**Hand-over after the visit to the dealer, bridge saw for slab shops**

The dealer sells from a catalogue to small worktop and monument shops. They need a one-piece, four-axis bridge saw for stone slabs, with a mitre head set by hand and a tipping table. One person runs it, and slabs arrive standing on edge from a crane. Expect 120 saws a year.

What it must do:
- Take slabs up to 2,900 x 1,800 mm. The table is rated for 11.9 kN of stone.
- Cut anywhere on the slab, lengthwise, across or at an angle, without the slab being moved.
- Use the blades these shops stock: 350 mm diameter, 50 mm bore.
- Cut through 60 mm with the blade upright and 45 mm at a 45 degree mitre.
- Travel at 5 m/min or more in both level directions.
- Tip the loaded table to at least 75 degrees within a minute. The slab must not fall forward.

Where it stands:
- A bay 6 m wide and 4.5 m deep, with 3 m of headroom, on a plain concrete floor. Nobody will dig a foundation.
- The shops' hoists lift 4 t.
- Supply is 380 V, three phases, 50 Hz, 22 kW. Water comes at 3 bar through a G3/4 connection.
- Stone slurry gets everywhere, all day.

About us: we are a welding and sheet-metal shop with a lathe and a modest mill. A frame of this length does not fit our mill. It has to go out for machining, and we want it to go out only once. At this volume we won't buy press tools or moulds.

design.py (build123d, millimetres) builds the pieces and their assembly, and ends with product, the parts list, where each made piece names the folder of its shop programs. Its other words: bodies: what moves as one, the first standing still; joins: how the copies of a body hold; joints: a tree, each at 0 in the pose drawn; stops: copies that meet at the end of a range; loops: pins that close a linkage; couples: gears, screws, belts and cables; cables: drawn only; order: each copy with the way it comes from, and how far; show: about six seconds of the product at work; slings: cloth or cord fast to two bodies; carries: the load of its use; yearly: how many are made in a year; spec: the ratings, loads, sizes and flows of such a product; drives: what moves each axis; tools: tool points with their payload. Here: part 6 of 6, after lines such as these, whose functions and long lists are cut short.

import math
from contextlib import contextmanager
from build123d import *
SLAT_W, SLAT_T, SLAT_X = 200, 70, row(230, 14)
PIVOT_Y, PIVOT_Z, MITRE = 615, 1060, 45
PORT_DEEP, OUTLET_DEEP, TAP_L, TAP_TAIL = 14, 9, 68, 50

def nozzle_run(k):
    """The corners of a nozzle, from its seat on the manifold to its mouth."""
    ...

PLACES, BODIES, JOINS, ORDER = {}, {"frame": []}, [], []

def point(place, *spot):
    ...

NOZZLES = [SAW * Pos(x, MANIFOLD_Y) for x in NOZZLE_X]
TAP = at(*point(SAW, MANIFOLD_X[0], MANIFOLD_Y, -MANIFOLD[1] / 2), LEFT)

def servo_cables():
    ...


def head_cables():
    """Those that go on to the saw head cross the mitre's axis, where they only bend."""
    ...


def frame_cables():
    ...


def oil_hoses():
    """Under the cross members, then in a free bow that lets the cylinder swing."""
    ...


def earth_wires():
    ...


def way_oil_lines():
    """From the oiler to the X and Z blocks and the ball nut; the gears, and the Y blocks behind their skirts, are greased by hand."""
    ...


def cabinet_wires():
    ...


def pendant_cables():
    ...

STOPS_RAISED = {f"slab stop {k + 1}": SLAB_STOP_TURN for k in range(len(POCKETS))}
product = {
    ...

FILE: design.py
    # 380 V three-phase, 50 A: mains cable 5 x 10 mm2, isolator 63 A, terminal row, four breakers.
    #   Earth runs from the terminal row to a stud each on mounting plate, cabinet, doors and frame, and in each motor's cable.
    #   From the terminal row to the inverter the cores are 10 mm2, and to the servo drives 4 mm2.
    #   Saw breaker (40 A), contactor 1, inverter 32 A: saw motor 26 A, lane "saw", torsion cable 4 G 6 mm2 + 2 x 1 for its thermistor.
    #   Servo breaker (25 A), contactor 2, five servo drives 17 A peak, in the "power" lanes: both Y servos and X (5.4 A), 4 G 1.5 mm2;
    #     Z and C (2.6 A), 4 G 1.5 mm2 + 2 x 1 from the drive's brake output. Their encoders are in the "encoder" lanes.
    #   Pump breaker (4 A), contactor 3: hydraulic pump 3.5 A, through the lower entry.
    # 24 V, 10 A, from the control breaker and the power supply: controller, safety relay, touch panel with its buttons, and the I/O unit.
    #   I/O unit: stop signal, fans, contactor 3, table valves, water valve with flow switch, table switch, three slab stop switches,
    #     Y limits and squaring switch;
    #     through lane "signals" and the sensor box: X and Z limits, C home, oil pump, and the head's box with laser and mitre switch.
    #   The mitre switch opens at 3 degrees. While it is open the controller keeps Z under 95 and X 90 short of each end, so that the
    #     motor clears bridge and side beams, and Z above -85 until the scale's angle is keyed in, so that the blade stays in the wood.
    #   The controller lets the table rise only with Y at 1600 or more, Z at 165 or more, C on its home switch, the blade at rest
    #     and all three slab stops seen raised, each by a switch that has opened since the last lift;
    #     while the table switch is open it locks the axes and the blade. The lowering line's relief limits the pull onto the rests.
    #   The stop button's two channels run in their own cable to the safety relay. Its instant contacts drop contactor 3 and call the
    #     quick stop, of the blade at the inverter and of the axes at the I/O unit. Its delayed contacts then take the drives' torque off
    #     and drop contactors 1 and 2, and the Z and C brakes close.
    # What runs in the drag chains is chain cable for bends of 7.5 diameters.
    # A cable is drawn as one line with all its cores, hoses and oil lines likewise, and the ties that hold them are left out
    "cables": [*servo_cables(), *head_cables(), *frame_cables(), *cabinet_wires(), *earth_wires(), *pendant_cables(), *oil_hoses(),
               *way_oil_lines()],
    "order": ORDER,
    "show": [
        {"move": {"X": -1200, "Y": 200, "blade": 720}, "seconds": 0.8},
        {"move": {"Z": -134, "blade": 1440}, "seconds": 0.4},
        {"move": {"X": 1000, "blade": 3600}, "seconds": 1.2, "steady": True},
        {"move": {"Z": 60, "blade": 4320}, "seconds": 0.3},
        {"move": {"C": 90, "X": 0, "Y": -400, "mitre": MITRE}, "seconds": 0.9},
        {"move": {"Z": -73, "blade": 5400}, "seconds": 0.3},
        {"move": {"Y": 1200, "blade": 7200}, "seconds": 1, "steady": True},
        {"move": {"Z": 60}, "seconds": 0.2},
        {"move": {"mitre": 0, "Y": 1400}, "seconds": 0.3},
        {"move": {"Z": 165, "Y": 1600, "C": 0, **STOPS_RAISED}, "seconds": 0.5},
        {"move": {"table": 50}, "seconds": 1},
    ],
    "carries": [{"on": [f"Slat-{k + 1}" for k in range(len(SLAT_X))], "newtons": 11900}],  # a granite slab, 70 thick
    "spec": {
        "grams": 3600000,
        "volts": 380,
        "watts": 22000,
        # Water comes from the solenoid valve through a hose of 13 bore, 27 l/min in all; the flows begin at the hose's end
        "flows": [{"of": "water", "bar": 3, "in": point(TAP, 3 - TAP_TAIL, 0, TAP_L), "bore": 4,
                   "out": point(place, *(nozzle_run(k)[2] * 0.2 + nozzle_run(k)[3] * 0.8))} for k, place in enumerate(NOZZLES)],
    },
}
